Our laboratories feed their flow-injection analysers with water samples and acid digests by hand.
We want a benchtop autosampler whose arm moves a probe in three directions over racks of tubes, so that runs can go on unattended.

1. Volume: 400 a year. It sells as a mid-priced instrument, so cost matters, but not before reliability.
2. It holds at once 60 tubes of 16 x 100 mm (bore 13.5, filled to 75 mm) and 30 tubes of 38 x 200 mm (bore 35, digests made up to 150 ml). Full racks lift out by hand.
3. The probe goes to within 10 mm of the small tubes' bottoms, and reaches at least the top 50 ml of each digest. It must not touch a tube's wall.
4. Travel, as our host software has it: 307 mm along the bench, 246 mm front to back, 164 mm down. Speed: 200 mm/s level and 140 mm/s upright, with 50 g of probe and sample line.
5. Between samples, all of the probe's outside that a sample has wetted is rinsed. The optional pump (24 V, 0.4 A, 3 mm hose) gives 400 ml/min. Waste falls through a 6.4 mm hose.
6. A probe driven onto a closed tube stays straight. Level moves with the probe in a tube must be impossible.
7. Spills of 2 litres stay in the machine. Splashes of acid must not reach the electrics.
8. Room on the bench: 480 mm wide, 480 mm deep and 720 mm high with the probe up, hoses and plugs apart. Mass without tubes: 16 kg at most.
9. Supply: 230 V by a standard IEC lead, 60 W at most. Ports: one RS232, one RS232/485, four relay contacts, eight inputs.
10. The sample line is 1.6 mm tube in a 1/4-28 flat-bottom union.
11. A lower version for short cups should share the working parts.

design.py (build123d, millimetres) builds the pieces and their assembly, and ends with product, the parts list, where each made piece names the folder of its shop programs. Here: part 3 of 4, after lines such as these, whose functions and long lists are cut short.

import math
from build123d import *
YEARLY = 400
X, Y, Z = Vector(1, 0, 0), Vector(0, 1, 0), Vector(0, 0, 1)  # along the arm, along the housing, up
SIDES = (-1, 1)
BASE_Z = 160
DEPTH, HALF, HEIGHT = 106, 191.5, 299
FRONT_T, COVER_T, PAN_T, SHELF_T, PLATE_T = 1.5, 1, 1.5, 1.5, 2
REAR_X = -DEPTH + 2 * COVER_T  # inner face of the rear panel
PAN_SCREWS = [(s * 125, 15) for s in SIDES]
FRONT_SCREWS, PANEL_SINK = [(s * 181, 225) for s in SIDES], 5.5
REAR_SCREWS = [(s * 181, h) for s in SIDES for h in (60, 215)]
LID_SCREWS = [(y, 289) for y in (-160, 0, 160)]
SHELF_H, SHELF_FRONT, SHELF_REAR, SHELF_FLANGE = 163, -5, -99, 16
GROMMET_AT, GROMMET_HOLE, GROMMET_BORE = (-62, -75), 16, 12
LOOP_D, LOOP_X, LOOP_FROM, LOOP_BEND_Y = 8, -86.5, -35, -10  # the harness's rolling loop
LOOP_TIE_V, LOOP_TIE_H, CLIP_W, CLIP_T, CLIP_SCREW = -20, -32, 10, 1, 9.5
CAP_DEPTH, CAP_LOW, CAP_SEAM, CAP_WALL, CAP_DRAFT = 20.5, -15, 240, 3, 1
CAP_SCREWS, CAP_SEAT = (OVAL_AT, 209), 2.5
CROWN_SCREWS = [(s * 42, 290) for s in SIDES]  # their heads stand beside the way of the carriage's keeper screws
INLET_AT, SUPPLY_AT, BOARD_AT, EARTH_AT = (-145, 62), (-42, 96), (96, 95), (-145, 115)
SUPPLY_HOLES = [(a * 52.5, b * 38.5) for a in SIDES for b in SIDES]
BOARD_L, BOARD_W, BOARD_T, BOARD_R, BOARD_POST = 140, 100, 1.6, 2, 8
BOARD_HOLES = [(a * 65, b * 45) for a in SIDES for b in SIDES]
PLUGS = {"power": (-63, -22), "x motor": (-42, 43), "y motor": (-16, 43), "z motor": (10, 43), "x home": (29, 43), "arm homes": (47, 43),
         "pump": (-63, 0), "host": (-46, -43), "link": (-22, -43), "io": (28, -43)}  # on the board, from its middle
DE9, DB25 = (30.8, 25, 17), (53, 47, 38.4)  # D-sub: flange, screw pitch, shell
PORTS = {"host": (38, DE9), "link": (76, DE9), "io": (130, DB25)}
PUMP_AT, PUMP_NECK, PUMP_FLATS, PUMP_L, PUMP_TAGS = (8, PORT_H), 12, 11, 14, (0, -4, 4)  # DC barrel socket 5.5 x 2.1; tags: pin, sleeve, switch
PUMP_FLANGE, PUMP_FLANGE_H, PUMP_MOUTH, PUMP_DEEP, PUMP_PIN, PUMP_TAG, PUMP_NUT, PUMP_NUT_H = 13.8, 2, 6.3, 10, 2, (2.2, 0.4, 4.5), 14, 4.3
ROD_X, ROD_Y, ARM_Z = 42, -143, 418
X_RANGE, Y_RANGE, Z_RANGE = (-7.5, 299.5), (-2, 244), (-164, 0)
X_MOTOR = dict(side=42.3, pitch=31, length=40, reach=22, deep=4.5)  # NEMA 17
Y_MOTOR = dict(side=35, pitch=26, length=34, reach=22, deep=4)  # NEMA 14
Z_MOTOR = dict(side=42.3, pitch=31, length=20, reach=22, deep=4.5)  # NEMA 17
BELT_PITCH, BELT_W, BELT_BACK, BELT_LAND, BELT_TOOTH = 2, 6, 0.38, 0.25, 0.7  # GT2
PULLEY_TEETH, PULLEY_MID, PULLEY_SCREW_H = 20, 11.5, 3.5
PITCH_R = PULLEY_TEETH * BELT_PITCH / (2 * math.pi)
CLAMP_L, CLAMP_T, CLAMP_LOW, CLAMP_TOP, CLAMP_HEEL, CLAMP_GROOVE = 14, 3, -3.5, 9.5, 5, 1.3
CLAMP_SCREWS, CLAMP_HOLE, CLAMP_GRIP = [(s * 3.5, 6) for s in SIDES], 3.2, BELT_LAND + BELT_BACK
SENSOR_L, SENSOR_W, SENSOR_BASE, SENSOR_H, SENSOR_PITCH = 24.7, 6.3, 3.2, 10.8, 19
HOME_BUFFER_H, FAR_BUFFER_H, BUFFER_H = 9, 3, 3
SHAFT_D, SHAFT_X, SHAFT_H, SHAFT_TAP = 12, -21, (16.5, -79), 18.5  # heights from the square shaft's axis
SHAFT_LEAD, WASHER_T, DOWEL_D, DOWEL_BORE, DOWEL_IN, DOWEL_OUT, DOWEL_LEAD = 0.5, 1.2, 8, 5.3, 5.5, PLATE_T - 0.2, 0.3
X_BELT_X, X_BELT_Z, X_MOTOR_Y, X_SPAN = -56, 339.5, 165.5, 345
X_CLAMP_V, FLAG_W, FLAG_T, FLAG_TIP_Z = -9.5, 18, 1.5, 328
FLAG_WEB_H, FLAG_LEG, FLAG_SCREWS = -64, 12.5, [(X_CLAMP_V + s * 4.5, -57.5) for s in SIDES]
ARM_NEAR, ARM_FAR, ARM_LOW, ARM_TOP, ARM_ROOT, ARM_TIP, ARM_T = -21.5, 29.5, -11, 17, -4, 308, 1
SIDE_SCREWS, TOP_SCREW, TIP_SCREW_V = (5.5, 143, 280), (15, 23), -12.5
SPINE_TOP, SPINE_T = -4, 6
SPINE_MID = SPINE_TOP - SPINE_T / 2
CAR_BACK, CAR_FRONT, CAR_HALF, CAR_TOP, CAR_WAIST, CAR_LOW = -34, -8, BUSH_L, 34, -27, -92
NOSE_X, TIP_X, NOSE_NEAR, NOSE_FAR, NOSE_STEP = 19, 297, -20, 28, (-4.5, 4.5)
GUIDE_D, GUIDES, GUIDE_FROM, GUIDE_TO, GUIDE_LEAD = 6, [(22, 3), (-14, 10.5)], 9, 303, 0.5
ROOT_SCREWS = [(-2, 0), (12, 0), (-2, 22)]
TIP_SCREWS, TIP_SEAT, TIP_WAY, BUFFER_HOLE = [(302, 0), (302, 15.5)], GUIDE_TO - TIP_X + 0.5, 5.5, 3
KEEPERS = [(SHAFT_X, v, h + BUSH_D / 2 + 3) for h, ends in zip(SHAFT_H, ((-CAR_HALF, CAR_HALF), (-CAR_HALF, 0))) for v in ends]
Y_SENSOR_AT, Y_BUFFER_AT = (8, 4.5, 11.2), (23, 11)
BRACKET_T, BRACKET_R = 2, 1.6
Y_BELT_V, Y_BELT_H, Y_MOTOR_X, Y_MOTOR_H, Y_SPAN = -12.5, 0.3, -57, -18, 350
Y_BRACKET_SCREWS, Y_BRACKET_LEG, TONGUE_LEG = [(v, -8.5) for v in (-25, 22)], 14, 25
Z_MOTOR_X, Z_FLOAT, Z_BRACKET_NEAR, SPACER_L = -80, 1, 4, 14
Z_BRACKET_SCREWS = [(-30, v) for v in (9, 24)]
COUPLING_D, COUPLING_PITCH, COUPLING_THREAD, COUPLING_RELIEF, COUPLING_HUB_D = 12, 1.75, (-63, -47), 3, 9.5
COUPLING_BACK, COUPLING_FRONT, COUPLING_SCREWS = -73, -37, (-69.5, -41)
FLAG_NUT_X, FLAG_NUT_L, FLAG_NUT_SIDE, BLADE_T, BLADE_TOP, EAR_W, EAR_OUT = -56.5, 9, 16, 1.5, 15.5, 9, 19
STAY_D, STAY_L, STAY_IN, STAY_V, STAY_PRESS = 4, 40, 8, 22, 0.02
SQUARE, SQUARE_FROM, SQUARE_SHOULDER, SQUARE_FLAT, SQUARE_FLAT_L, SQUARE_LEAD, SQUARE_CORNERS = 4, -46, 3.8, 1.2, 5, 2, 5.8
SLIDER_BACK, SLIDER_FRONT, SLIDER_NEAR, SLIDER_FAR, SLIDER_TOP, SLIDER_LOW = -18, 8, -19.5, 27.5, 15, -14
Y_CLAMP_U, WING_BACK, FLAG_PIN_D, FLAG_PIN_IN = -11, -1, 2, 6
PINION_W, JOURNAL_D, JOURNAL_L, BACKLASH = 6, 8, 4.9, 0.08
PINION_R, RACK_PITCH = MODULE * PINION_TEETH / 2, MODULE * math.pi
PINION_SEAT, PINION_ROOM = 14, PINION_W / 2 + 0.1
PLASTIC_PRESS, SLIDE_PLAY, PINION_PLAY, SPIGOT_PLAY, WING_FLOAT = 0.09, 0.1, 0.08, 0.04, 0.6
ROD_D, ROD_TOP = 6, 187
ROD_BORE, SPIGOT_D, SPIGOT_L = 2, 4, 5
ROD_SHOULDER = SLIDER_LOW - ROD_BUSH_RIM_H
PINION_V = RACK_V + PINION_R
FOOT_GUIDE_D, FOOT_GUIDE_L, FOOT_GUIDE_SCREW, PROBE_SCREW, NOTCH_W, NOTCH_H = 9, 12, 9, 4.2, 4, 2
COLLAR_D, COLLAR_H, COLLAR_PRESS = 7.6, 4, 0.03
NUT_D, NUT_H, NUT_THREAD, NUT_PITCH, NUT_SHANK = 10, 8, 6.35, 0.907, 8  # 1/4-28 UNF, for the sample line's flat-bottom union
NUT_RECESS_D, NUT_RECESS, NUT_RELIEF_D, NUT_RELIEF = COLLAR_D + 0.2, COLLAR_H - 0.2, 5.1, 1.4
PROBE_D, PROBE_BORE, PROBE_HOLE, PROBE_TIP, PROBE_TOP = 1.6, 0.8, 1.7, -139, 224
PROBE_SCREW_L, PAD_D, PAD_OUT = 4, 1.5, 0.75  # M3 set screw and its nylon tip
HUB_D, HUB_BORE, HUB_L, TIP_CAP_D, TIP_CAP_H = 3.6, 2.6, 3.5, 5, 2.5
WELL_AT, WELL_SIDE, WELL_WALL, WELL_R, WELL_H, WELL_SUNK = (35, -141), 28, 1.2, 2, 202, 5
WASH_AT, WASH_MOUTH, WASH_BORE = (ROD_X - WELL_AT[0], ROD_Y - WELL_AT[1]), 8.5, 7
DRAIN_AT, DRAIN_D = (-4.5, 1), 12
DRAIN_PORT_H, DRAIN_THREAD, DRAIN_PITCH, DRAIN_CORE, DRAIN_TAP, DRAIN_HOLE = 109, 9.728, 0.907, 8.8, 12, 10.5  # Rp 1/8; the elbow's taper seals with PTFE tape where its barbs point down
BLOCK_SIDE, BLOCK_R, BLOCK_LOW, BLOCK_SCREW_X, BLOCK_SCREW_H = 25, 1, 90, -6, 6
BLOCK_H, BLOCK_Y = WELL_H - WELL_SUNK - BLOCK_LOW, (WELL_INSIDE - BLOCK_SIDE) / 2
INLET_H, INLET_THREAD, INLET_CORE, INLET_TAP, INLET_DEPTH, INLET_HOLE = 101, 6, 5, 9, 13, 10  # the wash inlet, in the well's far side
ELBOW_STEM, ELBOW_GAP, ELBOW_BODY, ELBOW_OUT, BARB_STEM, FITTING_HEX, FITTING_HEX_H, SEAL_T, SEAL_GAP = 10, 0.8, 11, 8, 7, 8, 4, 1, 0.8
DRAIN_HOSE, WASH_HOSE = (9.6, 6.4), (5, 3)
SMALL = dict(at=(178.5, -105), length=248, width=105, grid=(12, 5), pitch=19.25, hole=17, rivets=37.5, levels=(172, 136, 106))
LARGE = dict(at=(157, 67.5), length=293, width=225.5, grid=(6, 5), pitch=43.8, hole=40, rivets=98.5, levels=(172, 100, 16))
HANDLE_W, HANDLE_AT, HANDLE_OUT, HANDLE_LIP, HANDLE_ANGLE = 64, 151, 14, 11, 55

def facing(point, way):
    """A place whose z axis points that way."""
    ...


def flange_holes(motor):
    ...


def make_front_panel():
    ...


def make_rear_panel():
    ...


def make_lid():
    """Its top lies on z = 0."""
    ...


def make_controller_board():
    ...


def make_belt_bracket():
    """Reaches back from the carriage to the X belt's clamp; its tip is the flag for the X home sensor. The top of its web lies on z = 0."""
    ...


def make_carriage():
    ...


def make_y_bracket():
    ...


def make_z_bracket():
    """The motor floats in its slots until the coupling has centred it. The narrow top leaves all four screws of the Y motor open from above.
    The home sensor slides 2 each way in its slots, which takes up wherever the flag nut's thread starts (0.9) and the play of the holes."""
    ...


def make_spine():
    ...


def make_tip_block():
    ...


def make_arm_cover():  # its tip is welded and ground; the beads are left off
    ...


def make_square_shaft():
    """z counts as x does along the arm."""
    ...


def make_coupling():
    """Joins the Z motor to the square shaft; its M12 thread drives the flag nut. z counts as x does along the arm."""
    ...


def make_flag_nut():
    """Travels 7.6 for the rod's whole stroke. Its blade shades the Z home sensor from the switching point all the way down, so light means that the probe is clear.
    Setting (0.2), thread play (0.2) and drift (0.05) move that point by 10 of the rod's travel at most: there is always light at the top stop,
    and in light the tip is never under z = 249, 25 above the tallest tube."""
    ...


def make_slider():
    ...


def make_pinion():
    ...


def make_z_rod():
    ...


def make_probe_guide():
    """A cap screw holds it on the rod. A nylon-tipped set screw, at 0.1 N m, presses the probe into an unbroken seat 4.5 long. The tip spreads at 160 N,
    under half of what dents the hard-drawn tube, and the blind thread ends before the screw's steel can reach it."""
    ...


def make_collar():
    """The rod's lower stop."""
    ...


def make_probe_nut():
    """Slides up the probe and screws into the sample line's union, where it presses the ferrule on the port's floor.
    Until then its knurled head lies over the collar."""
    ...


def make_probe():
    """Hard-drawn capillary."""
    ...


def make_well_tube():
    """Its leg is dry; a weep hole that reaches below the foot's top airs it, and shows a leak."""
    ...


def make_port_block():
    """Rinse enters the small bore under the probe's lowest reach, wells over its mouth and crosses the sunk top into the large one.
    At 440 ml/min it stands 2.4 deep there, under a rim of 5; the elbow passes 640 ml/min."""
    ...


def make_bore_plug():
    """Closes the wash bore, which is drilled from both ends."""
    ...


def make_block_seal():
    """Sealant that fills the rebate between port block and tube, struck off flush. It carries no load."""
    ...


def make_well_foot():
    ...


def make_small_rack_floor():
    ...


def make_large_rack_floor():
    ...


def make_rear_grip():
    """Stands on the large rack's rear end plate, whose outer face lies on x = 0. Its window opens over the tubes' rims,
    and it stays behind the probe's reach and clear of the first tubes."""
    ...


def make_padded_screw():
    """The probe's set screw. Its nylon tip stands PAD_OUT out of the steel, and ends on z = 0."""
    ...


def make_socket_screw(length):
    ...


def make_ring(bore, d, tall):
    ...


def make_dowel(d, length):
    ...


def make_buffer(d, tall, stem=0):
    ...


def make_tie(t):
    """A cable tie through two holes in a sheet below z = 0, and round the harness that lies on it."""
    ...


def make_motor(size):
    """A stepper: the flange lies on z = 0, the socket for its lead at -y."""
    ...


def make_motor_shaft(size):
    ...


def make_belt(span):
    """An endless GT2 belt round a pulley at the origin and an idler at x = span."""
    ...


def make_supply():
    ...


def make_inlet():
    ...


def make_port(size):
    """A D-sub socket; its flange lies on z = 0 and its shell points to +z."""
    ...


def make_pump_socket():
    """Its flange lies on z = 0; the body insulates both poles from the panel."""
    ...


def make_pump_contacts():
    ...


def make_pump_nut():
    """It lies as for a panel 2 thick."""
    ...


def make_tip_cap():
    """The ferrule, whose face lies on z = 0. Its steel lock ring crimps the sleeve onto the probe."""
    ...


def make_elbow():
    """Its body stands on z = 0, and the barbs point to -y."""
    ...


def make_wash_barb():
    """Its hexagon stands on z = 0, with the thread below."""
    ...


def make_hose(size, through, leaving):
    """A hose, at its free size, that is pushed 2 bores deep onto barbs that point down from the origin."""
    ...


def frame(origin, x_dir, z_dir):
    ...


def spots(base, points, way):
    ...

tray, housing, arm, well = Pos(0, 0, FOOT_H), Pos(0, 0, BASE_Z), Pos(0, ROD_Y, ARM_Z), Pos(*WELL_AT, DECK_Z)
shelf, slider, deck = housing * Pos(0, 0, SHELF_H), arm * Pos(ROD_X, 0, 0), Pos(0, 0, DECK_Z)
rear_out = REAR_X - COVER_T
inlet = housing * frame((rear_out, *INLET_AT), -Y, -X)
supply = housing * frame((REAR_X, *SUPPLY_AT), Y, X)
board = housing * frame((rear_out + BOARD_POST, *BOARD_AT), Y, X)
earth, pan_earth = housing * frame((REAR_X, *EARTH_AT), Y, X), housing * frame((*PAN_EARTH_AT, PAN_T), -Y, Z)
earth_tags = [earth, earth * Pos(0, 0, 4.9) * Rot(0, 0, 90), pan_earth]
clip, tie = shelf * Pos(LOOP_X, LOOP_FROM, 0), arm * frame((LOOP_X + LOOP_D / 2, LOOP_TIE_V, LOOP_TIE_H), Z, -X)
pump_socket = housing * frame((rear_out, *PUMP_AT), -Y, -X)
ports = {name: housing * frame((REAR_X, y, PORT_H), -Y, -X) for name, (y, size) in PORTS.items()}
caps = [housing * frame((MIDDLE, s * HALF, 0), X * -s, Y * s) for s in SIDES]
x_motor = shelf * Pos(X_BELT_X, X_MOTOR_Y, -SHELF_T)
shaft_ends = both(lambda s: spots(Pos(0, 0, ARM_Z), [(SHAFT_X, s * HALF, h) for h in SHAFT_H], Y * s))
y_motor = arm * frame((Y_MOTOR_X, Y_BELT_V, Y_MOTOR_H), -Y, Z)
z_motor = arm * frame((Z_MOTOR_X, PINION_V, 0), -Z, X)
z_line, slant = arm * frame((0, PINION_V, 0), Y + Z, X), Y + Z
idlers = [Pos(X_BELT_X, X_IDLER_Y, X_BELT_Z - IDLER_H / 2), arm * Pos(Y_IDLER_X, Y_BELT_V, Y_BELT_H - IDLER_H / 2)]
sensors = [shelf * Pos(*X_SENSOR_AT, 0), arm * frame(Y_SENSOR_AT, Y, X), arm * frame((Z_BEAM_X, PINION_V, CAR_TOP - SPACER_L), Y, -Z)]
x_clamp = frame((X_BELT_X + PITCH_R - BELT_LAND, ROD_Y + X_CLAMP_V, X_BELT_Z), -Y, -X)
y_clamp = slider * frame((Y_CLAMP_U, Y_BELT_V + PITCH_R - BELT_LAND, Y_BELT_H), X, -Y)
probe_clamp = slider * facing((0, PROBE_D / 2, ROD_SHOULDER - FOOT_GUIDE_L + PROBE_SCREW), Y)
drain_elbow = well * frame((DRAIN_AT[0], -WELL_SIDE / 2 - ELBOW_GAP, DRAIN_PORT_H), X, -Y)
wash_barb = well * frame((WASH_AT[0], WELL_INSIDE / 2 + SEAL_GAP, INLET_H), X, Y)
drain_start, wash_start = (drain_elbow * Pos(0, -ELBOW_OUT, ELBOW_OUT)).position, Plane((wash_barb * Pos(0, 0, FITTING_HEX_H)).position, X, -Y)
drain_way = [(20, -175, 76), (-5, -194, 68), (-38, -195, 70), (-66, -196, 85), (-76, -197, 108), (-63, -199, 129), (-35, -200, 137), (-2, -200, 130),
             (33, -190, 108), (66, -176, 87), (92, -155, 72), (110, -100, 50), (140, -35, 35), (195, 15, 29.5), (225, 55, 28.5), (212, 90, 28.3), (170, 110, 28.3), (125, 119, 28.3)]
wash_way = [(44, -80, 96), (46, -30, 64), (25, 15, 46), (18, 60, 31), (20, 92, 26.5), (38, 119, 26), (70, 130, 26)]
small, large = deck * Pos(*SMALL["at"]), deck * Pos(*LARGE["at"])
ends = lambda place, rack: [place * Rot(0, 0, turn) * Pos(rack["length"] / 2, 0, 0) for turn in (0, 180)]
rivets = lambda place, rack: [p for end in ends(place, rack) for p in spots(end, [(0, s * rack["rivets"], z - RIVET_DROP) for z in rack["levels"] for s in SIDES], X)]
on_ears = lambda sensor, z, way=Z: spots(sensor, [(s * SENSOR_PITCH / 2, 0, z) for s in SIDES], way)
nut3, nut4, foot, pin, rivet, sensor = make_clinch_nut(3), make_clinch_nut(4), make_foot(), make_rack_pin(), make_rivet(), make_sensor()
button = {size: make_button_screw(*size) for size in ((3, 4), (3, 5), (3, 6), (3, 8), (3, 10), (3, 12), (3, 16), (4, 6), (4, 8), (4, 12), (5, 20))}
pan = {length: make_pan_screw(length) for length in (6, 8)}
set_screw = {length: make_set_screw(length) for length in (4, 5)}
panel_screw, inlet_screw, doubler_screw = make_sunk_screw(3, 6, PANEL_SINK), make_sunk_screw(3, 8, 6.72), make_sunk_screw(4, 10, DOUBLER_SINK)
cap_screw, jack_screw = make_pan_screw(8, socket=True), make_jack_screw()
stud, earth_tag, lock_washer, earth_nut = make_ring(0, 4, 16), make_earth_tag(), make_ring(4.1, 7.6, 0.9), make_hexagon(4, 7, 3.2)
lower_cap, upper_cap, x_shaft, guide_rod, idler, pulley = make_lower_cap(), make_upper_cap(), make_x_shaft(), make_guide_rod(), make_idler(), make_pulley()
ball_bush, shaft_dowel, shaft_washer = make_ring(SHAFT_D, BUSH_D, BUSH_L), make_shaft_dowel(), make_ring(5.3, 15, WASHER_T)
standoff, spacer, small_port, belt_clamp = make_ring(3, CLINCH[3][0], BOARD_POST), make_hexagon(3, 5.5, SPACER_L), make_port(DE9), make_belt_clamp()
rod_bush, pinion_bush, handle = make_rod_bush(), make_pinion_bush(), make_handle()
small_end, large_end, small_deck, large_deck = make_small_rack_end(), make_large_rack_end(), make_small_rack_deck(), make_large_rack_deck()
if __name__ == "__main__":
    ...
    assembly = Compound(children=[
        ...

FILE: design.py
        frame((X_BELT_X, X_MOTOR_Y, X_BELT_Z), -Y, Z) * make_belt(X_SPAN),  # X belt-1
        *[p * sensor for p in sensors],  # Home sensor
        *[p * pan[8] for s in sensors for p in on_ears(s, SENSOR_BASE)],  # Sensor screw
        *[facing((SHAFT_X, 0, ARM_Z + h), Y) * x_shaft for h in SHAFT_H],  # X shaft
        *[p * Pos(0, 0, -PLATE_T) * shaft_dowel for p in shaft_ends],  # Shaft dowel
        *[p * shaft_washer for p in shaft_ends],  # Shaft washer
        *[p * Pos(0, 0, WASHER_T) * button[5, 20] for p in shaft_ends],  # Shaft screw

        arm * make_carriage(),  # Carriage-1
        *[p * ball_bush for p in spots(arm, [(SHAFT_X, -CAR_HALF, SHAFT_H[0]), (SHAFT_X, 0, SHAFT_H[0]), (SHAFT_X, -CAR_HALF, SHAFT_H[1])], Y)],  # Ball bush
        *[arm * facing(p, -Y if p[1] < 0 else Y) * button[4, 6] for p in KEEPERS],  # Keeper screw
        arm * Pos(0, X_CLAMP_V, FLAG_WEB_H) * make_belt_bracket(),  # Belt bracket-1
        *[x_clamp * facing((*p, -CLAMP_GRIP - FLAG_T), -Z) * nut3 for p in CLAMP_SCREWS],  # Clamp nut
        *[p * button[3, 8] for p in spots(arm, [(CAR_BACK - FLAG_T, *p) for p in FLAG_SCREWS], -X)
          + spots(arm, [(CAR_BACK - BRACKET_T, *p) for p in Y_BRACKET_SCREWS], -X) + spots(arm, [(*p, CAR_TOP + BRACKET_T) for p in Z_BRACKET_SCREWS], Z)],  # Bracket screw
        *[p * belt_clamp for p in (x_clamp, y_clamp)],  # Belt clamp
        *[x_clamp * Pos(*p, CLAMP_T) * button[3, 8] for p in CLAMP_SCREWS],  # X clamp screw
        arm * make_y_bracket(),  # Y bracket-1
        tie * make_tie(BRACKET_T),  # Carriage tie-1
        y_motor * make_motor(Y_MOTOR),  # Y motor-1
        y_motor * Rot(0, 0, -90) * make_motor_shaft(Y_MOTOR),  # Y motor shaft-1
        arm * Pos(Y_MOTOR_X, Y_BELT_V, Y_BELT_H) * make_belt(Y_SPAN),  # Y belt-1
        arm * make_z_bracket(),  # Z bracket-1
        z_motor * make_motor(Z_MOTOR),  # Z motor-1
        z_line * Pos(0, 0, Z_MOTOR_X) * make_motor_shaft(Z_MOTOR),  # Z motor shaft-1
        *[p * spacer for p in on_ears(sensors[2], 0, -Z)],  # Spacer
        *[p * button[3, 8] for p in on_ears(sensors[2], -SPACER_L - BRACKET_T, -Z)],  # Spacer screw
        z_line * make_coupling(),  # Coupling-1
        *[z_line * facing((r + 4, 0, z), X) * set_screw[4] for r, z in zip((2, SQUARE_FLAT), COUPLING_SCREWS)],  # Coupling screw
        arm * frame((FLAG_NUT_X, PINION_V, 0), Y, X) * make_flag_nut(),  # Flag nut-1
        arm * facing((CAR_BACK + STAY_IN, STAY_V, 0), -X) * make_dowel(STAY_D, STAY_L),  # Stay pin-1
        z_line * make_square_shaft(),  # Square shaft-1
        *[p * guide_rod for p in spots(arm, [(GUIDE_FROM, *p) for p in GUIDES], X)],  # Guide rod
        arm * make_spine(),  # Spine-1
        *[p * button[4, 12] for p in spots(arm, [(*p, SPINE_TOP - SPINE_T) for p in ROOT_SCREWS], -Z)],  # Root screw
        arm * Pos(TIP_X, 0, 0) * make_tip_block(),  # Tip block-1
        *[p * button[3, 12] for p in spots(arm, [(*p, SPINE_TOP - SPINE_T) for p in TIP_SCREWS], -Z)],  # Tip screw
        arm * facing((NOSE_X, *Y_BUFFER_AT), -X) * make_buffer(6, BUFFER_H),  # Root buffer-1
        arm * facing((TIP_X, *Y_BUFFER_AT), X) * make_buffer(6, BUFFER_H, 6),  # Tip buffer-1
        arm * make_arm_cover(),  # Arm cover-1
        *[p * pan[6] for p in spots(arm, [(x, ARM_NEAR, SPINE_MID) for x in SIDE_SCREWS], -Y) + spots(arm, [(x, ARM_FAR, SPINE_MID) for x in SIDE_SCREWS], Y)
          + [arm * facing((ARM_TIP, TIP_SCREW_V, SPINE_MID), X)]],  # Cover screw
        arm * Pos(*TOP_SCREW, ARM_TOP) * make_socket_screw(6),  # Top screw-1

        slider * make_slider(),  # Slider-1
        *[slider * facing((0, 0, h), way) * rod_bush for h, way in ((SLIDER_TOP, Z), (SLIDER_LOW, -Z))],  # Rod bush
        *[p * pinion_bush for p in spots(slider, [(-PINION_ROOM - JOURNAL_L, PINION_V, 0), (PINION_ROOM, PINION_V, 0)], X)],  # Pinion bush
        z_line * Pos(0, 0, ROD_X) * make_pinion(),  # Pinion-1
        slider * facing((SLIDER_BACK + FLAG_PIN_IN, *Y_SENSOR_AT[1:]), -X) * make_ring(0, FLAG_PIN_D, 14),  # Flag pin-1
        *[y_clamp * Pos(*p, CLAMP_T) * button[3, 10] for p in CLAMP_SCREWS],  # Y clamp screw
        slider * make_z_rod(),  # Z rod-1
        slider * Pos(0, 0, ROD_SHOULDER - FOOT_GUIDE_L) * make_probe_guide(),  # Probe guide-1
        slider * facing((0, -(SPIGOT_D - SPIGOT_PLAY) / 2 - 4, ROD_SHOULDER - FOOT_GUIDE_L + FOOT_GUIDE_SCREW), -Y) * make_socket_screw(4),  # Guide screw-1
        probe_clamp * make_padded_screw(),  # Probe screw-1
        slider * Pos(0, 0, ROD_TOP - COLLAR_H) * make_collar(),  # Collar-1
        slider * Pos(0, 0, ROD_TOP - NUT_RECESS) * make_probe_nut(),  # Probe nut-1
        slider * Pos(0, 0, PROBE_TIP) * make_probe(),  # Probe-1
        slider * Pos(0, 0, PROBE_TOP - TIP_CAP_H - HUB_L) * make_ring(HUB_BORE, HUB_D, HUB_L),  # Probe hub-1
        slider * Pos(0, 0, PROBE_TOP) * make_tip_cap(),  # Probe cap-1

        housing * Pos(REAR_X, 0, 0) * make_rear_panel(),  # Rear panel-1

        *[p * nut3 for p in spots(housing, [(REAR_X, *p) for p in LID_SCREWS + [(INLET_AT[0] + s * 20, INLET_AT[1]) for s in SIDES]], X)],  # Panel nut
        *[p * pan[6] for p in spots(housing, [(rear_out, *p) for p in PAN_SCREWS + REAR_SCREWS], -X)],  # Rear screw
        *[board * Pos(*p, -BOARD_POST) * standoff for p in BOARD_HOLES],  # Board standoff
        board * make_controller_board(),  # Controller board-1
        *[board * Pos(*p, BOARD_T) * pan[6] for p in BOARD_HOLES],  # Board screw
        supply * make_supply(),  # Supply-1
        *[p * button[3, 4] for p in spots(supply, [(*p, -COVER_T) for p in SUPPLY_HOLES], -Z)],  # Supply screw
        inlet * make_inlet(),  # Inlet-1
        *[inlet * Pos(s * 20, 0, 3) * inlet_screw for s in SIDES],  # Inlet screw
        *[p * Pos(0, 0, -t) * stud for p, t in ((earth, COVER_T), (pan_earth, PAN_T))],  # Earth stud
        *[p * earth_tag for p in earth_tags],  # Earth tag
        *[p * Pos(0, 0, 0.8) * lock_washer for p in earth_tags],  # Earth washer
        *[p * Pos(0, 0, 1.7) * earth_nut for p in earth_tags],  # Earth nut
        *[ports[name] * small_port for name in ("host", "link")],  # Serial port
        ports["io"] * make_port(DB25),  # IO port-1
        *[ports[name] * Pos(s * size[1] / 2, 0, COVER_T) * jack_screw for name, (y, size) in PORTS.items() for s in SIDES],  # Jack screw
        pump_socket * make_pump_socket(),  # Pump socket-1
        pump_socket * make_pump_contacts(),  # Pump contacts-1
        pump_socket * Pos(0, 0, 2 - COVER_T) * make_pump_nut(),  # Pump socket nut-1
        housing * make_front_panel(),  # Front panel-1
        *[p * panel_screw for p in spots(housing, [(0, *p) for p in PAN_SCREWS + FRONT_SCREWS], X)],  # Front screw
        *[p * lower_cap for p in caps],  # Lower cap
        *[p * Pos(0, h, CAP_SEAT) * button[3, 6] for p in caps for h in CAP_SCREWS],  # Cap screw
        housing * Pos(0, 0, HEIGHT) * make_lid(),  # Lid-1
        *[p * Pos(0, CAP_SEAM + 0.4, 0) * upper_cap for p in caps],  # Upper cap
        *[p * facing((x, h, -COVER_T), -Z) * cap_screw for p in caps for x, h in CROWN_SCREWS],  # Upper cap screw
        *[p * pan[6] for p in spots(housing, [(-DEPTH, *p) for p in LID_SCREWS], -X)],  # Lid screw

        well * make_well_tube(),  # Well tube-1
        well * make_well_foot(),  # Well foot-1
        well * Pos(0, 0, BLOCK_LOW) * make_port_block(),  # Port block-1
        well * Pos(*WASH_AT, BLOCK_LOW) * make_bore_plug(),  # Bore plug-1
        well * Pos(0, 0, BLOCK_LOW + BLOCK_H) * make_block_seal(),  # Block seal-1
        well * facing((BLOCK_SCREW_X, WELL_SIDE / 2, BLOCK_LOW + BLOCK_SCREW_H), Y) * button[4, 8],  # Block screw-1
        drain_elbow * make_elbow(),  # Drain elbow-1
        wash_barb * Pos(0, 0, -SEAL_GAP) * make_ring(INLET_THREAD, INLET_THREAD + 3, SEAL_T),  # Wash seal-1
        wash_barb * make_wash_barb(),  # Wash barb-1
        Pos(drain_start) * make_hose(DRAIN_HOSE, [Vector(p) - drain_start for p in drain_way], -X),  # Drain hose-1
        wash_start.location * make_hose(WASH_HOSE, [wash_start.to_local_coords(Vector(p)) for p in wash_way], X),  # Wash hose-1

        *[p * small_end for p in ends(small, SMALL)],  # Small rack end
        *[small * Pos(0, 0, z) * small_deck for z in SMALL["levels"][:2]],  # Small rack deck
        small * Pos(0, 0, SMALL["levels"][2]) * make_small_rack_floor(),  # Small rack floor-1
        *[p * large_end for p in ends(large, LARGE)],  # Large rack end
        *[large * Pos(0, 0, z) * large_deck for z in LARGE["levels"][:2]],  # Large rack deck
        large * Pos(0, 0, LARGE["levels"][2]) * make_large_rack_floor(),  # Large rack floor-1
        *[place * Pos(rack["length"] / 2, 0, HANDLE_AT) * handle for place, rack in ((small, SMALL), (large, LARGE))],  # Handle
        ends(large, LARGE)[1] * make_rear_grip(),  # Rear grip-1
        *[p * rivet for p in rivets(small, SMALL) + rivets(large, LARGE)],  # Rivet
    ])

    def of(name, *numbers):
        """Copies by number; one number gives all up to it."""
        return [f"{name}-{k}" for k in (range(1, numbers[0] + 1) if len(numbers) == 1 else numbers)]

    def one(*names):
        return [name if name[-1].isdigit() else name + "-1" for name in names]

    def made_of(material, finish, *names, **more):
        return {name: {"folder": name.lower().replace(" ", "_"), "material": material, "finish": finish, **more} for name in names}

    def standard(size, *names):
        return {name: {"bought": size} for name in names}

    def rustless(size, *names):
        return {name: {"bought": size, "material": "stainless steel 304", "finish": "stainless steel"} for name in names}

    def unit(name, material, finish, grams, *threads, **more):
        return {"bought": name, "material": material, "finish": finish, "grams": grams, **({"threads": list(threads)} if threads else {}), **more}

    def thread(d, pitch, start, end, male=False):
        return {"male": male, "d": d, "pitch": pitch, "from": list(start), "to": list(end)}

    def put(copies, way=None, travel=20, **more):
        return {"put": one(copies) if isinstance(copies, str) and copies[0] != "@" else [copies] if isinstance(copies, str) else copies,
                **({"from": list(way), "travel": travel} if way else {}), **more}

    def group(name, *steps):
        return {"group": name, "steps": list(steps)}

    def joined(kind, copies, to):
        return [[copy, *one(to), kind] for copy in copies]

    def point(place, *local):
        return list((place * Pos(*local)).position)

    def cable(d, finish, *stations):
        return {"d": d, "finish": finish, "through": [[body, list(at), list(way)] for body, at, way in stations]}

    def leads(*stations):
        """A sensor's three wires, twisted along one way."""
        beside = lambda at, way, k: point(facing(at, way) * Rot(0, 0, 120 * k), 0.55, 0, 0)
        return [cable(0.9, f"{colour} plastic", *[(body, beside(at, way, k), way) for body, at, way in stations]) for k, colour in enumerate(("red", "white", "black"))]

    def plug(name, shift=0):
        return "frame", point(board, *(Vector(PLUGS[name]) + (Y if name in ("power", "pump") else X) * shift + Z * BOARD_T)), -X

    def lead_socket(motor, size):
        return point(motor, 0, -size["side"] / 2 - 3, 4.5 - size["length"])

    def terminal(k, way=-X):
        return "frame", point(supply, -55, -39.5 + 9.5 * k, 17), way

    def tag(k, shift=0, way=-X):
        return "frame", point(earth_tags[k], shift, -13, 3), way

    def loop(dx=0, dz=0):
        """The rolling loop from tie to tie, so far off its middle."""
        low, high = (Vector(end) + X * dx + Z * dz * way for end, way in ((point(clip, 0, 0, LOOP_D / 2 + CLIP_T), 1), (point(tie, 0, 0, LOOP_D / 2), -1)))
        r = (high.Z - low.Z) / 2
        return [("frame", low, Y), ("frame", (low.X, LOOP_BEND_Y, low.Z), Y), ("frame", (low.X, LOOP_BEND_Y + r, low.Z + r), Z), ("carriage", high + Y * 30, -Y), ("carriage", high, -Y)]

    def harness(k, name, shift=0):
        """From the board up through the shelf's grommet and round the rolling loop."""
        top, (dx, dz) = BASE_Z + SHELF_H, ((-1.6, -1.2), (1.6, -1.2), (-1.2, 1.6), (1.2, 1.6))[k]
        gx, gy = GROMMET_AT[0] - 1.5 + dx, GROMMET_AT[1] - dz
        behind_motor = [("frame", (-85 + 2.5 * (k - 2), 128, 298), -Y)] * (k > 1)
        return [(*plug(name, shift)[:2], X), *behind_motor, ("frame", (-68 + 3.2 * k, 0, 290), -Y), ("frame", (gx, gy, top - 10), Z), ("frame", (gx, gy, top + 2), Z),
                ("frame", (gx - 15, gy + 10, top + 9 + dz), Y - X), *loop(dx, dz)]

    def rack_steps(size, first, *rear):
        decks = [f"{size} rack floor-1", f"{size} rack deck-2", f"{size} rack deck-1"]
        return [put(f"{size} rack end-1"), put(f"Handle-{first // 12 + 1}", X), put(decks, -X, 30), *(rear or [put(f"{size} rack end-2", -X, 30)]),
                put(of("Rivet", *range(first + 1, first + 7)), X), put(of("Rivet", *range(first + 7, first + 13)), -X)]

    def idler_steps(k, screw):
        return [group(f"idler {k}", put(f"Idler-{k}"), *[put([f"Outer ring-{n}", f"Inner ring-{n}"], -Z, 10) for n in (2 * k, 2 * k - 1)]),
                put(f"Shim-{k}", Z), put(f"@idler {k}", Z), put(screw, Z)]

    def earth_steps(k, way):
        return [put(f"Earth {name}-{k}", way) for name in ("tag", "washer", "nut")]

    def hinge(name, on, place, axis):
        return {"name": name, "type": "hinge", "on": on, "moves": name, "at": point(place, 0, 0, 0), "axis": list(axis)}

    def reach(rack, i, j):
        """The joint values that put the probe over a hole of a rack."""
        x, y = (middle + (k - (n - 1) / 2) * rack["pitch"] for middle, k, n in zip(rack["at"], (i, j), rack["grid"]))
        return {"X": round(y - ROD_Y, 1), "Y": round(x - ROD_X, 1)}

    def dip(depth):
        return [{"move": {"Z": -depth}, "seconds": 2}, {"move": {"Z": 0}, "seconds": 1.2}]

    def stepper(axis, size, rating, grams):
        name = f"hybrid stepper motor 1.8 deg, {rating}, {size['length']} long, D shaft 5 x {size['reach']}, with lead socket"
        holes = [thread(3, 0.5, (*p, 0), (*p, -size["deep"])) for p in flange_holes(size)]
        return {f"{axis} motor": unit(name, "laminated steel", "black paint", grams, *holes), f"{axis} motor shaft": unit(name, "stainless steel 303", "ground steel", 4)}

    STAINLESS, WHITE = "brushed stainless steel", "#d9d9d2"
    FERRULE, SOCKET = "flangeless ferrule for 1.6 mm tube in a 1/4-28 flat-bottom port, ETFE, with stainless lock ring", "DC barrel socket, panel 5.5 x 2.1, M12, 24 V 1 A"
    port_threads = lambda size: [thread(3, 0.5, (s * size[1] / 2, 0, 0), (s * size[1] / 2, 0, -5)) for s in SIDES]
    belt_name = lambda span: f"timing belt round-tooth 2 mm, 6 wide, endless, {BELT_PITCH * (span + PULLEY_TEETH)} long"
    RATINGS = {"X": (13, 27, 200), "Y": (11, 23, 200), "Z": (5, 10, 140)}
    FLAG_RATIO = -COUPLING_PITCH / 360  # mm of the flag nut for each degree of the Z motor
    TURN = math.degrees(1 / PITCH_R)  # degrees of a pulley for each mm of belt

    product = {
        "name": "AIM 1250 XYZ autosampler",
        "yearly": YEARLY,
        "pieces": {
            **made_of("stainless steel 304", STAINLESS, "Tray", "Plinth", "Plinth back", "Doubler", "Arm cover", "Handle", "Rear grip", "Small rack end", "Small rack deck", "Small rack floor",
                      "Large rack end", "Large rack deck", "Large rack floor", "Well tube", "Well foot"),
            **made_of("PVC", "#8c8b86 plastic", "Port block", threads=[thread(INLET_THREAD, 1, *[(WASH_AT[0], BLOCK_Y + BLOCK_SIDE / 2 - y, INLET_H - BLOCK_LOW) for y in (0, INLET_TAP)]),
                      thread(DRAIN_THREAD, DRAIN_PITCH, *[(DRAIN_AT[0], BLOCK_Y - BLOCK_SIDE / 2 + y, DRAIN_PORT_H - BLOCK_LOW) for y in (0, DRAIN_TAP)])]),
            **made_of("PVC", "#8c8b86 plastic", "Bore plug"),
            **made_of("stainless steel 303", "stainless steel", "Guide rod", "Square shaft", "Probe guide", "Collar", "Rack pin", "Shaft dowel"),
            **made_of("stainless steel 303", "#55524f steel", "Z rod"),
            **made_of("stainless steel 316", "#77736f steel", "Probe"),
            **made_of("hardened shaft steel", "chrome", "X shaft"),
            **made_of("galvanised steel DX51D", "zinc steel", "Base pan", "Shelf", "Belt bracket", "Y bracket", "Z bracket"),
            **made_of("steel DC01", WHITE + " paint", "Front panel", "Rear panel", "Lid"),
            **made_of("aluminium 5052-H32", "aluminium", "Left plate", "Right plate"),
            **made_of("aluminium 6061-T6", "black anodised aluminium", "Carriage"),
            **made_of("aluminium 6061-T6", "aluminium", "Spine", "Belt clamp", "Idler", "Idler post"),
            **made_of("aluminium 6061-T6", "aluminium", "Coupling", threads=[thread(COUPLING_D, COUPLING_PITCH, *[(0, 0, z) for z in COUPLING_THREAD], True)]),
            **made_of("acetal (POM)", "black plastic", "Flag nut", threads=[thread(COUPLING_D, COUPLING_PITCH, (0, 0, 0), (0, 0, FLAG_NUT_L))]),
            **made_of("ABS V0", WHITE + " plastic", "Lower cap", "Upper cap"),
            **made_of("acetal (POM)", "black plastic", "Slider", "Tip block"),
            **made_of("acetal (POM)", "#e6e2cf plastic", "Rod bush", "Pinion"),
            **made_of("acetal (POM)", "#c4bc98 plastic", "Probe nut", threads=[thread(NUT_THREAD, NUT_PITCH, (0, 0, NUT_H + NUT_RELIEF), (0, 0, NUT_H + NUT_SHANK), True)]),  # PEEK
            **made_of("phosphor bronze", "bronze", "Pinion bush"),
            **made_of("FR4", "green", "Controller board"),
            **standard("CLINCH M3", "Pan nut", "Plate nut", "Shelf nut", "Panel nut", "Clamp nut"), **standard("CLINCH M4", "Pan end nut"),
            **rustless("CLINCH M3", "Foot nut"), **rustless("CLINCH M4", "Plinth nut"),  # of the hardened grade that 304 sheet needs
            **standard("STANDOFF M3x8", "Board standoff"),
            **standard("STUD M4x16", "Earth stud"),
            **standard("ISO4032 M4", "Earth nut"),
            **standard("ISO7380 M3x4", "Supply screw"),
            **standard("ISO7380 M3x5", "X motor screw", "Y motor screw"),
            **standard("ISO7380 M3x6", "Shelf screw", "Post screw", "Motor screw", "Cap screw", "Clip screw"), **rustless("ISO7380 M3x6", "Foot screw", "Pin screw"),
            **standard("ISO7380 M3x8", "Bracket screw", "Spacer screw", "X clamp screw"),
            **standard("ISO7380 M3x10", "Y clamp screw"),
            **rustless("ISO7380 M3x12", "Idler screw", "Tip screw"), **rustless("ISO7380 M3x16", "Y idler screw"), **rustless("DIN1587 M3", "Idler nut"),
            **standard("ISO7380 M4x6", "Keeper screw", "Plate screw"), **rustless("ISO7380 M4x6", "Tray screw"),
            **standard("ISO7380 M4x8", "Chassis screw"), **rustless("ISO7380 M4x8", "Block screw"),
            **rustless("ISO7380 M4x12", "Root screw"),
            **standard("ISO7380 M5x20", "Shaft screw"),
            **standard("ISO7045 M3x6", "Rear screw", "Board screw", "Lid screw"), **rustless("ISO7045 M3x6", "Cover screw"),
            **standard("ISO7045 M3x8", "Sensor screw"),
            **standard("ISO10642 M3x8", "Inlet screw"),
            **rustless("ISO10642 M4x10", "Doubler screw"),
            **rustless("ISO4762 M3x4", "Guide screw"), **rustless("ISO4762 M3x6", "Top screw"),
            **rustless("ISO2338 4x40", "Stay pin"),
            **standard("ISO4026 M3x4", "Coupling screw"),
            **standard("ISO4026 M3x5", "Pulley screw"),
            **standard("BEARING 683", "Inner ring", "Outer ring"),
            **standard("FOOT 12x9", "Home buffer"),
            **standard("FOOT 8x3", "Far buffer"),
            **standard("FOOT 6x3", "Root buffer"),
            "Tip buffer": unit("push-in rubber bumper 6 x 3 for a 3 mm hole", "rubber", "black rubber", 0.15),
            "Front screw": unit("countersunk cross-recess screw ISO 7046 M3 x 6", "stainless steel 304", "dark steel", 0.4, thread(3, 0.5, (0, 0, -1.3), (0, 0, -6), True)),
            "Upper cap screw": unit("thread-forming screw for plastics 3 x 8, pan head, hexagon socket 2.5", "zinc steel", "zinc steel", 0.6, thread(3, -1.2, (0, 0, 0), (0, 0, -8), True)),
            "Flag pin": unit("grooved pin ISO 8745 2 x 14, half-length grooves", "stainless steel 303", "stainless steel", 0.35),
            "Earth washer": unit("spring lock washer M4, DIN 127 B, 4.1 x 7.6 x 0.9", "zinc steel", "zinc steel", 0.19),
            "Carriage tie": unit("cable tie 2.5 x 100, nylon, 80 N", "PA6", "black plastic", 0.2, flexible=True),
            "Loop clip": unit("nylon P-clip for 8 mm cable, 10 wide, screw M3", "PA6", "black plastic", 0.5),
            "Shelf seal": unit("self-adhesive closed-cell foam strip 7 x 7, soft EPDM, flame-retardant", "foam", "black rubber", 2),
            "Shaft washer": unit("large washer ISO 7093 M5, 5.3 x 15 x 1.2", "zinc steel", "zinc steel", 1.5),
            "Jack screw": unit("D-sub jack screw M3 x 6", "brass", "nickel", 0.9, thread(3, 0.5, (0, 0, 0), (0, 0, -6), True)),
            "Rivet": unit("stainless blind rivet 2.4 x 6, dome", "stainless steel 304", "stainless steel", 0.3, set=True),
            "Foot": unit("rubber foot 20 x 6 with moulded-in steel washer, screw hole M3", "rubber", "black rubber", 2),
            "Grommet": unit("rubber grommet for a 16 mm hole, 16 x 12, 1.5 mm panel", "rubber", "black rubber", 1),
            "Shim": unit("shim ring 3 x 5 x 0.5", "stainless steel 304", "stainless steel", 0.05),
            "Spacer": unit("hexagon standoff M3 x 14, tapped through", "brass", "nickel", 2.3, thread(3, 0.5, (0, 0, 0), (0, 0, SPACER_L))),
            **stepper("X", X_MOTOR, "NEMA 17, 0.42 N m, 1.7 A", 276), **stepper("Y", Y_MOTOR, "NEMA 14, 0.18 N m, 0.8 A", 160), **stepper("Z", Z_MOTOR, "NEMA 17, 0.14 N m, 1 A", 126),
            "Pulley": unit("timing pulley GT2, 20 teeth, 6 mm belt, bore 5", "aluminium 6061", "aluminium", 6,
                           *[thread(3, 0.5, way * 2.5 + Z * PULLEY_SCREW_H, way * 8 + Z * PULLEY_SCREW_H) for way in (X, Y)]),
            "X belt": unit(belt_name(X_SPAN), "rubber", "black rubber", 5.4, flexible=True),
            "Y belt": unit(belt_name(Y_SPAN), "rubber", "black rubber", 5.5, flexible=True),
            "Ball bush": unit("linear ball bush 12 x 21 x 30, stainless, sealed, 410 N", "stainless steel 420", "ground steel", 32),
            "Home sensor": unit("slotted optical switch 5 V with resistor and open-collector output, low in light, 3 mm slot, three leads", "PC", "black plastic", 2),
            "Supply": unit("enclosed power supply 24 V 108 W, 4.5 A, 85 to 264 V AC, 129 x 97 x 30", "aluminium", "aluminium", 340, *[thread(3, 0.5, (*p, 0), (*p, 3.5)) for p in SUPPLY_HOLES]),
            "Inlet": unit("IEC appliance inlet with switch and fuse, C14, 10 A, screwed, prewired, fuse T 2 A", "PA6", "black plastic", 30),
            "Earth tag": unit("uninsulated ring terminal M4, to 1.5 mm2", "copper", "tin", 0.8),
            "Serial port": unit("D-sub socket, 9 ways, panel mount", "steel", "nickel", 7, *port_threads(DE9)),
            "IO port": unit("D-sub socket, 25 ways, panel mount", "steel", "nickel", 13, *port_threads(DB25)),
            "Pump socket": unit(SOCKET, "PA6-GF30", "black plastic", 2, thread(PUMP_NECK, 1, (0, 0, -PUMP_L), (0, 0, 0), True)),
            "Pump contacts": unit(SOCKET, "brass", "nickel", 0.4),
            "Pump socket nut": unit(SOCKET, "brass", "nickel", 2.1, thread(PUMP_NECK, 1, (0, 0, -2 - PUMP_NUT_H), (0, 0, -2))),
            "Probe screw": unit("stainless set screw with nylon tip M3 x 4, socket 1.5", "stainless steel 304", "stainless steel", 0.12,
                                thread(3, 0.5, (0, 0, PAD_OUT), (0, 0, PROBE_SCREW_L), True)),
            "Probe cap": unit(FERRULE, "PTFE", "#d9b520 plastic", 0.08),
            "Probe hub": unit(FERRULE, "stainless steel 316", "#77736f steel", 0.14),
            "Drain elbow": unit("elbow hose barb fitting R1/8, hose 6.4 mm, polypropylene", "PP", "black plastic", 2,
                                {**thread(DRAIN_THREAD, DRAIN_PITCH, (0, 0, 0), (0, 0, -ELBOW_STEM), True), "taper": "1:16"}),
            "Wash barb": unit("straight hose barb fitting M6, hose 3 mm, polypropylene", "PP", "black plastic", 0.4, thread(INLET_THREAD, 1, (0, 0, 0), (0, 0, -BARB_STEM), True)),
            "Wash seal": unit("flat sealing washer 6 x 9 x 1, EPDM", "rubber EPDM", "black rubber", 0.05),
            "Block seal": unit("flexible two-part epoxy sealant, grey, acid-resistant, non-sag", "resin", "#8c8b86 plastic", 0.6),
            "Drain hose": unit("clear PVC hose 6.4 x 1.6", "PVC", "clear", 39, flexible=True, tube=DRAIN_HOSE[0]),
            "Wash hose": unit("clear PVC hose 3 x 1", "PVC", "clear", 5, flexible=True, tube=WASH_HOSE[0]),
        },
        "bodies": {
            "frame": [],
            "carriage": one("Carriage", "Belt bracket", "Belt clamp-1", "Y bracket", "Y motor", "Y belt", "Z bracket", "Z motor", "Spine", "Tip block", "Arm cover",
                            "Shim-2", "Y idler screw", "Idler nut", "Stay pin", "Inner ring-3", "Inner ring-4", "Outer ring-5", "Outer ring-6", "Home sensor-2", "Home sensor-3")
            + of("Ball bush", 3) + of("Keeper screw", 4) + of("Bracket screw", 6) + of("Motor screw", 4) + of("Spacer", 2) + of("Spacer screw", 2) + of("Sensor screw", 3, 4, 5, 6)
            + of("Guide rod", 2) + of("Root screw", 3) + of("Tip screw", 2) + of("X clamp screw", 2) + one("Root buffer", "Tip buffer", "Carriage tie")
            + of("Clamp nut", 2) + of("Cover screw", 7) + one("Top screw") + of("Y motor screw", 4),
            "slider": one("Slider", "Flag pin", "Belt clamp-2") + of("Y clamp screw", 2) + of("Rod bush", 2) + of("Pinion bush", 2),
            "rod": one("Z rod", "Probe guide", "Guide screw", "Probe screw", "Collar", "Probe nut", "Probe", "Probe hub", "Probe cap"),
            "X rotor": one("X motor shaft", "Pulley-1") + of("Pulley screw", 2),
            "X idler": one("Idler-1") + of("Outer ring", 2),
            "Y rotor": one("Y motor shaft", "Pulley-2") + of("Pulley screw", 3, 4),
            "Y idler": one("Idler-2") + of("Outer ring", 3, 4),
            "Z rotor": one("Z motor shaft", "Coupling", "Square shaft") + of("Coupling screw", 2) + of("Inner ring", 5, 6),
            "pinion": one("Pinion"),
            "Z flag": one("Flag nut"),
        },
        "joins": [  # set screws, idler screws and all screws on the carriage have thread-locker, those through the tray thread sealant
            *joined("press", of("Foot nut", 4), "Tray"), *joined("glue", one("Shelf seal"), "Shelf"),
            *joined("press", of("Plinth nut", 11), "Plinth"), *joined("press", of("Pan nut", 4) + of("Pan end nut", 4) + one("Earth stud-2"), "Base pan"),
            *joined("press", of("Plate nut", 5), "Left plate"), *joined("press", of("Plate nut", *range(6, 11)), "Right plate"), *joined("press", of("Shelf nut", 7), "Shelf"),
            *joined("press", of("Panel nut", 5) + of("Board standoff", 4) + one("Earth stud"), "Rear panel"), *joined("press", of("Clamp nut", 2), "Belt bracket"),
            *joined("tie", one("Carriage tie"), "Y bracket"),
            *joined("press", of("Shaft dowel", 1, 3), "X shaft-1"), *joined("press", of("Shaft dowel", 2, 4), "X shaft-2"),
            *joined("weld", one("Plinth back"), "Plinth"),  # TIG at the corners
            *joined("weld", one("Handle-1"), "Small rack end"), *joined("weld", one("Handle-2"), "Large rack end"), *joined("weld", one("Rear grip"), "Large rack end-2"),  # spot welds
            *joined("glue", one("Home buffer"), "Left plate"), *joined("glue", one("Far buffer"), "Right plate"),  # self-adhesive
            *joined("glue", one("Root buffer"), "Carriage"), *joined("press", one("Tip buffer"), "Tip block"),
            *joined("press", of("Outer ring", 2), "Idler-1"), *joined("press", of("Outer ring", 3, 4), "Idler-2"),
            *joined("press", one("Outer ring-5", "Stay pin"), "Carriage"), *joined("press", one("Outer ring-6"), "Tip block"),
            *joined("press", of("Rod bush", 2) + of("Pinion bush", 2) + one("Flag pin"), "Slider"),  # the rod bushes close a little, and are reamed again in line
            *joined("press", one("Collar"), "Z rod"), *joined("crimp", one("Probe", "Probe hub"), "Probe cap"), *joined("rests", one("Probe nut"), "Collar"),
            *joined("solder", one("Well foot"), "Well tube"),  # a dry joint, silver-brazed by torch
            *joined("glue", one("Bore plug"), "Port block"),  # solvent cement
            *joined("glue", one("Port block", "Well tube"), "Block seal"),  # on abraded, degreased faces; the well is leak-tested full to its rim
            *joined("press", one("Drain hose"), "Drain elbow"), *joined("press", one("Wash hose"), "Wash barb"),
            *joined("rests", of("Small rack end", 2) + of("Large rack end", 2), "Tray"),
        ],
        "joints": [
            {"name": "X", "type": "slide", "on": "frame", "moves": "carriage", "at": point(arm, SHAFT_X, 0, SHAFT_H[0]), "axis": list(Y), "range": list(X_RANGE)},
            {"name": "Y", "type": "slide", "on": "carriage", "moves": "slider", "at": point(slider, 0, *GUIDES[0]), "axis": list(X), "range": list(Y_RANGE)},
            {"name": "Z", "type": "slide", "on": "slider", "moves": "rod", "at": point(slider, 0, 0, 0), "axis": list(Z), "range": list(Z_RANGE)},
            hinge("X rotor", "frame", x_motor, Z), hinge("X idler", "frame", idlers[0], Z), hinge("Y rotor", "carriage", y_motor, Z), hinge("Y idler", "carriage", idlers[1], Z),
            hinge("Z rotor", "carriage", z_line, X), hinge("pinion", "slider", z_line * Pos(0, 0, ROD_X), X),
            {"name": "Z flag", "type": "slide", "on": "carriage", "moves": "Z flag", "at": point(z_line, 0, 0, FLAG_NUT_X), "axis": list(X),
             "range": [-math.degrees(z / PINION_R) * FLAG_RATIO for z in Z_RANGE]},
        ],
        "stops": [
            {"joint": "X", "at": X_RANGE[0], "between": one("Carriage", "Home buffer")}, {"joint": "X", "at": X_RANGE[1], "between": one("Carriage", "Far buffer")},
            {"joint": "Y", "at": Y_RANGE[0], "between": one("Slider", "Root buffer")}, {"joint": "Y", "at": Y_RANGE[1], "between": one("Slider", "Tip buffer")},
            {"joint": "Z", "at": Z_RANGE[0], "between": one("Collar", "Rod bush-1")}, {"joint": "Z", "at": Z_RANGE[1], "between": one("Probe guide", "Rod bush-2")},
        ],
        "couples": [  # a pulley takes in 40 mm of belt a turn, the pinion 37.7 mm of rod
            {"follows": "X rotor", "drive": "X", "ratio": TURN, "between": one("Pulley-1", "Belt clamp-1"), "belt": "X belt-1"},
            {"follows": "X idler", "drive": "X rotor", "between": one("Idler-1", "Pulley-1"), "belt": "X belt-1"},
            {"follows": "Y rotor", "drive": "Y", "ratio": -TURN, "between": one("Pulley-2", "Belt clamp-2"), "belt": "Y belt-1"},
            {"follows": "Y idler", "drive": "Y rotor", "between": one("Idler-2", "Pulley-2"), "belt": "Y belt-1"},
            {"follows": "pinion", "drive": "Z", "ratio": -math.degrees(1 / PINION_R), "between": one("Pinion", "Z rod")},
            {"follows": "Z rotor", "drive": "pinion", "ratio": 1, "between": one("Square shaft", "Pinion")},
            {"follows": "Z flag", "drive": "Z rotor", "ratio": FLAG_RATIO, "between": one("Flag nut", "Coupling")},
        ],
        "drives": [{"joint": joint, "by": one(f"{joint} motor", f"{joint} motor shaft"), "rated": rated, "peak": peak, "speed": speed} for joint, (rated, peak, speed) in RATINGS.items()],
        "tools": [{"on": "Probe-1", "at": point(slider, 0, 0, PROBE_TIP), "payload_kg": 0.05}],
        # Mains, 85 to 264 V: inlet with fuse and two-pole switch (the only stop), brown and blue to the supply.
        # Earth: inlet to the rear stud, under a nut of its own; from a second ring there to the supply and to the base pan's stud. Covers are bare under their screws.
        # 24 V, 4.5 A: supply to the board's power terminal; feeds the pump output, the 5 V converter and three stepper drivers, set to 0.7 A (X), 0.65 A (Y) and 0.45 A rms (Z, with 0.3 A on its way down).
        # Wash pump, an option, 24 V 0.4 A: a branch with its own resettable fuse (holds 0.55 A) and a 12 A transistor on the board, two wires to the 1 A socket in the rear panel.
        # 5 V, 1 A: converter on the board; feeds processor, transceivers, relays and sensors.
        # X motor: driver A1, four cores under the shelf. Y and Z motors: drivers A2 and A3, four cores each through the rolling loop.
        # X home sensor: its own plug, three wires through the grommet. Y and Z home sensors: the arm plug, three wires each through the loop.
        # Z is homed first: the rod rises into the light and creeps on to its top stop, which is its zero. X and Y move only while that sensor sees light and no driver reports a fault.
        # Apart from the processor, a circuit on the board passes their step pulses only while that sensor pulls its output low, as it does in light.
        # RS232, RS232/485, and four relay contacts with eight inputs: ribbons from the board to the three D-sub sockets. No brakes, encoders or fan.
        "cables": [
            cable(2.4, "brown plastic", ("frame", point(inlet, 4, 17.5, -32), X), ("frame", (-58, -125, 226), Y), terminal(0)),
            cable(2.4, "blue plastic", ("frame", point(inlet, -4, 17.5, -32), X), ("frame", (-62, -120, 234), Y), terminal(1)),
            cable(2.6, "green plastic", ("frame", point(inlet, 0, -11.5, -32), X), ("frame", (-52, -160, 232), Z), ("frame", (-74, -150, 254), -X), tag(0)),
            cable(2.6, "green plastic", tag(1, -1, X), ("frame", (-70, -118, 268), X + Y), ("frame", (-60, -103, 246), -Z), terminal(2)),
            cable(2.6, "green plastic", tag(1, 1, X), ("frame", (-36, -138, 250), -Z), ("frame", (-44, -140, 190), -Z - X * 0.5), tag(2, 0, -Z)),
            cable(2.2, "black plastic", terminal(3, X), ("frame", (-66, -84, 243), Y), ("frame", (-66, -30, 238), Y), ("frame", (-68, 22, 231), Y), plug("power", -2)),
            cable(2.2, "red plastic", terminal(5, X), ("frame", (-66, -84, 261), Y), ("frame", (-66, -30, 250), Y), ("frame", (-68, 22, 236), Y), plug("power", 2)),
            cable(3, "grey plastic", ("frame", lead_socket(x_motor, X_MOTOR), -Y), ("frame", (-58, 90, 290), -Y), plug("x motor")),
            *[cable(1.6, f"{colour} plastic", (*plug("pump", s * 1.25)[:2], X), ("frame", (-62 + s, 26, 240), -Z), ("frame", (-66 + s, 12, 200 - s), -Z - X),
                    ("frame", point(pump_socket, 0, y, -PUMP_L - PUMP_TAG[2]), -X)) for colour, s, y in zip(("red", "black"), SIDES, PUMP_TAGS)],
            *leads(("frame", point(sensors[0], 0, SENSOR_W / 2, 1.6), Y), ("frame", point(shelf, -55, -140, 1.5), Y), ("frame", point(shelf, -57, -86, 7), Y),
                  ("frame", point(shelf, GROMMET_AT[0] + 4, GROMMET_AT[1], 2), -Z), ("frame", point(shelf, GROMMET_AT[0] + 4, GROMMET_AT[1], -8), -Z), ("frame", (-52, 10, 296), Y), plug("x home")),
            cable(LOOP_D, "black plastic", *loop()),  # slit conduit round the carriage's cables and wires
            cable(3, "grey plastic", *harness(0, "y motor"), ("carriage", point(arm, -90, -34, -42), -Z), ("carriage", point(arm, -92, -23, -50), Y), ("carriage", lead_socket(y_motor, Y_MOTOR), X)),
            cable(3, "grey plastic", *harness(1, "z motor"), ("carriage", point(arm, -89, -34, -22), Z), ("carriage", point(arm, -93, -31, -7), Z + Y * 0.5), ("carriage", lead_socket(z_motor, Z_MOTOR), Y)),
            *leads(*harness(2, "arm homes", 3.75), ("carriage", point(arm, -86, -34, -23), Z), ("carriage", point(arm, -80, -24, 17), X + Y),
                  ("carriage", point(arm, -73, -2, 22), Y), ("carriage", point(sensors[2], 0, -SENSOR_W / 2, 1.6), X)),
            *leads(*harness(3, "arm homes", -3.75), ("carriage", point(arm, -83.5, -34, -23), Z), ("carriage", point(arm, -70, -31, 30), X + Z * 0.5),
                  ("carriage", point(arm, -22, -17, 36.5), X), ("carriage", point(arm, -9, -9, 36.5), X + Y), ("carriage", point(arm, -4.5, 1, 28), -Z), ("carriage", point(arm, -6, 4.5, 17), -Z),
                  ("carriage", point(arm, 0, 4.5, 12), X), ("carriage", point(sensors[1], 0, 0.8, 0), X)),
            *[cable(1, "grey plastic", ("frame", point(ports[name], 0, 0, -6), X), ("frame", point(ports[name], 0, 10, -28), Z), plug(name)) for name in PORTS],
        ],
        "order": [
            put("Tray"), put(of("Foot nut", 4), Z), put(of("Rack pin", 4), Z), put(of("Foot", 4) + of("Pin screw", 4), -Z), put(of("Foot screw", 4), -Z),
            group("plinth", put("Plinth"), put(of("Plinth nut", 4), -Z), put(of("Plinth nut", *range(5, 12)), Z), put("Plinth back", -X)),
            put("@plinth", Z, 40), put(of("Tray screw", 4) + one("Doubler"), -Z), put(of("Doubler screw", 3, 4, 5), -Z),
            group("pan", put("Base pan"), put(of("Pan nut", 2), -X), put(of("Pan nut", 3, 4), X), put(of("Pan end nut", 2), Y), put(of("Pan end nut", 3, 4), -Y),
                  put("Earth stud-2", -Z), *earth_steps(3, Z)),
            put("@pan", Z), put(of("Chassis screw", 4), Z),
            group("left plate", put("Left plate"), put(of("Plate nut", 2) + one("Home buffer"), Y), put("Plate nut-3", -X), put(of("Plate nut", 4, 5), X)),
            put("@left plate", -Y, 40), put(of("Plate screw", 2), -Y),
            group("shelf", put("Shelf"), put(of("Shelf nut", 2), Y), put(of("Shelf nut", 3, 4), -Y), put(of("Shelf nut", 5, 6, 7), -Z), put("Grommet", Z), put("Shelf seal", -X),
                  put(one("X motor", "X motor shaft"), -Z, 40), put(of("X motor screw", 4), Z), put("Pulley-1", Z), put("Pulley screw-1", X), put("Pulley screw-2", Y),
                  put("Idler post", Z), put("Post screw", -Z), *idler_steps(1, "Idler screw"), put("Home sensor-1", Z), put(of("Sensor screw", 2), Z)),
            put("@shelf", Y, 400), put(of("Shelf screw", 2), -Y),
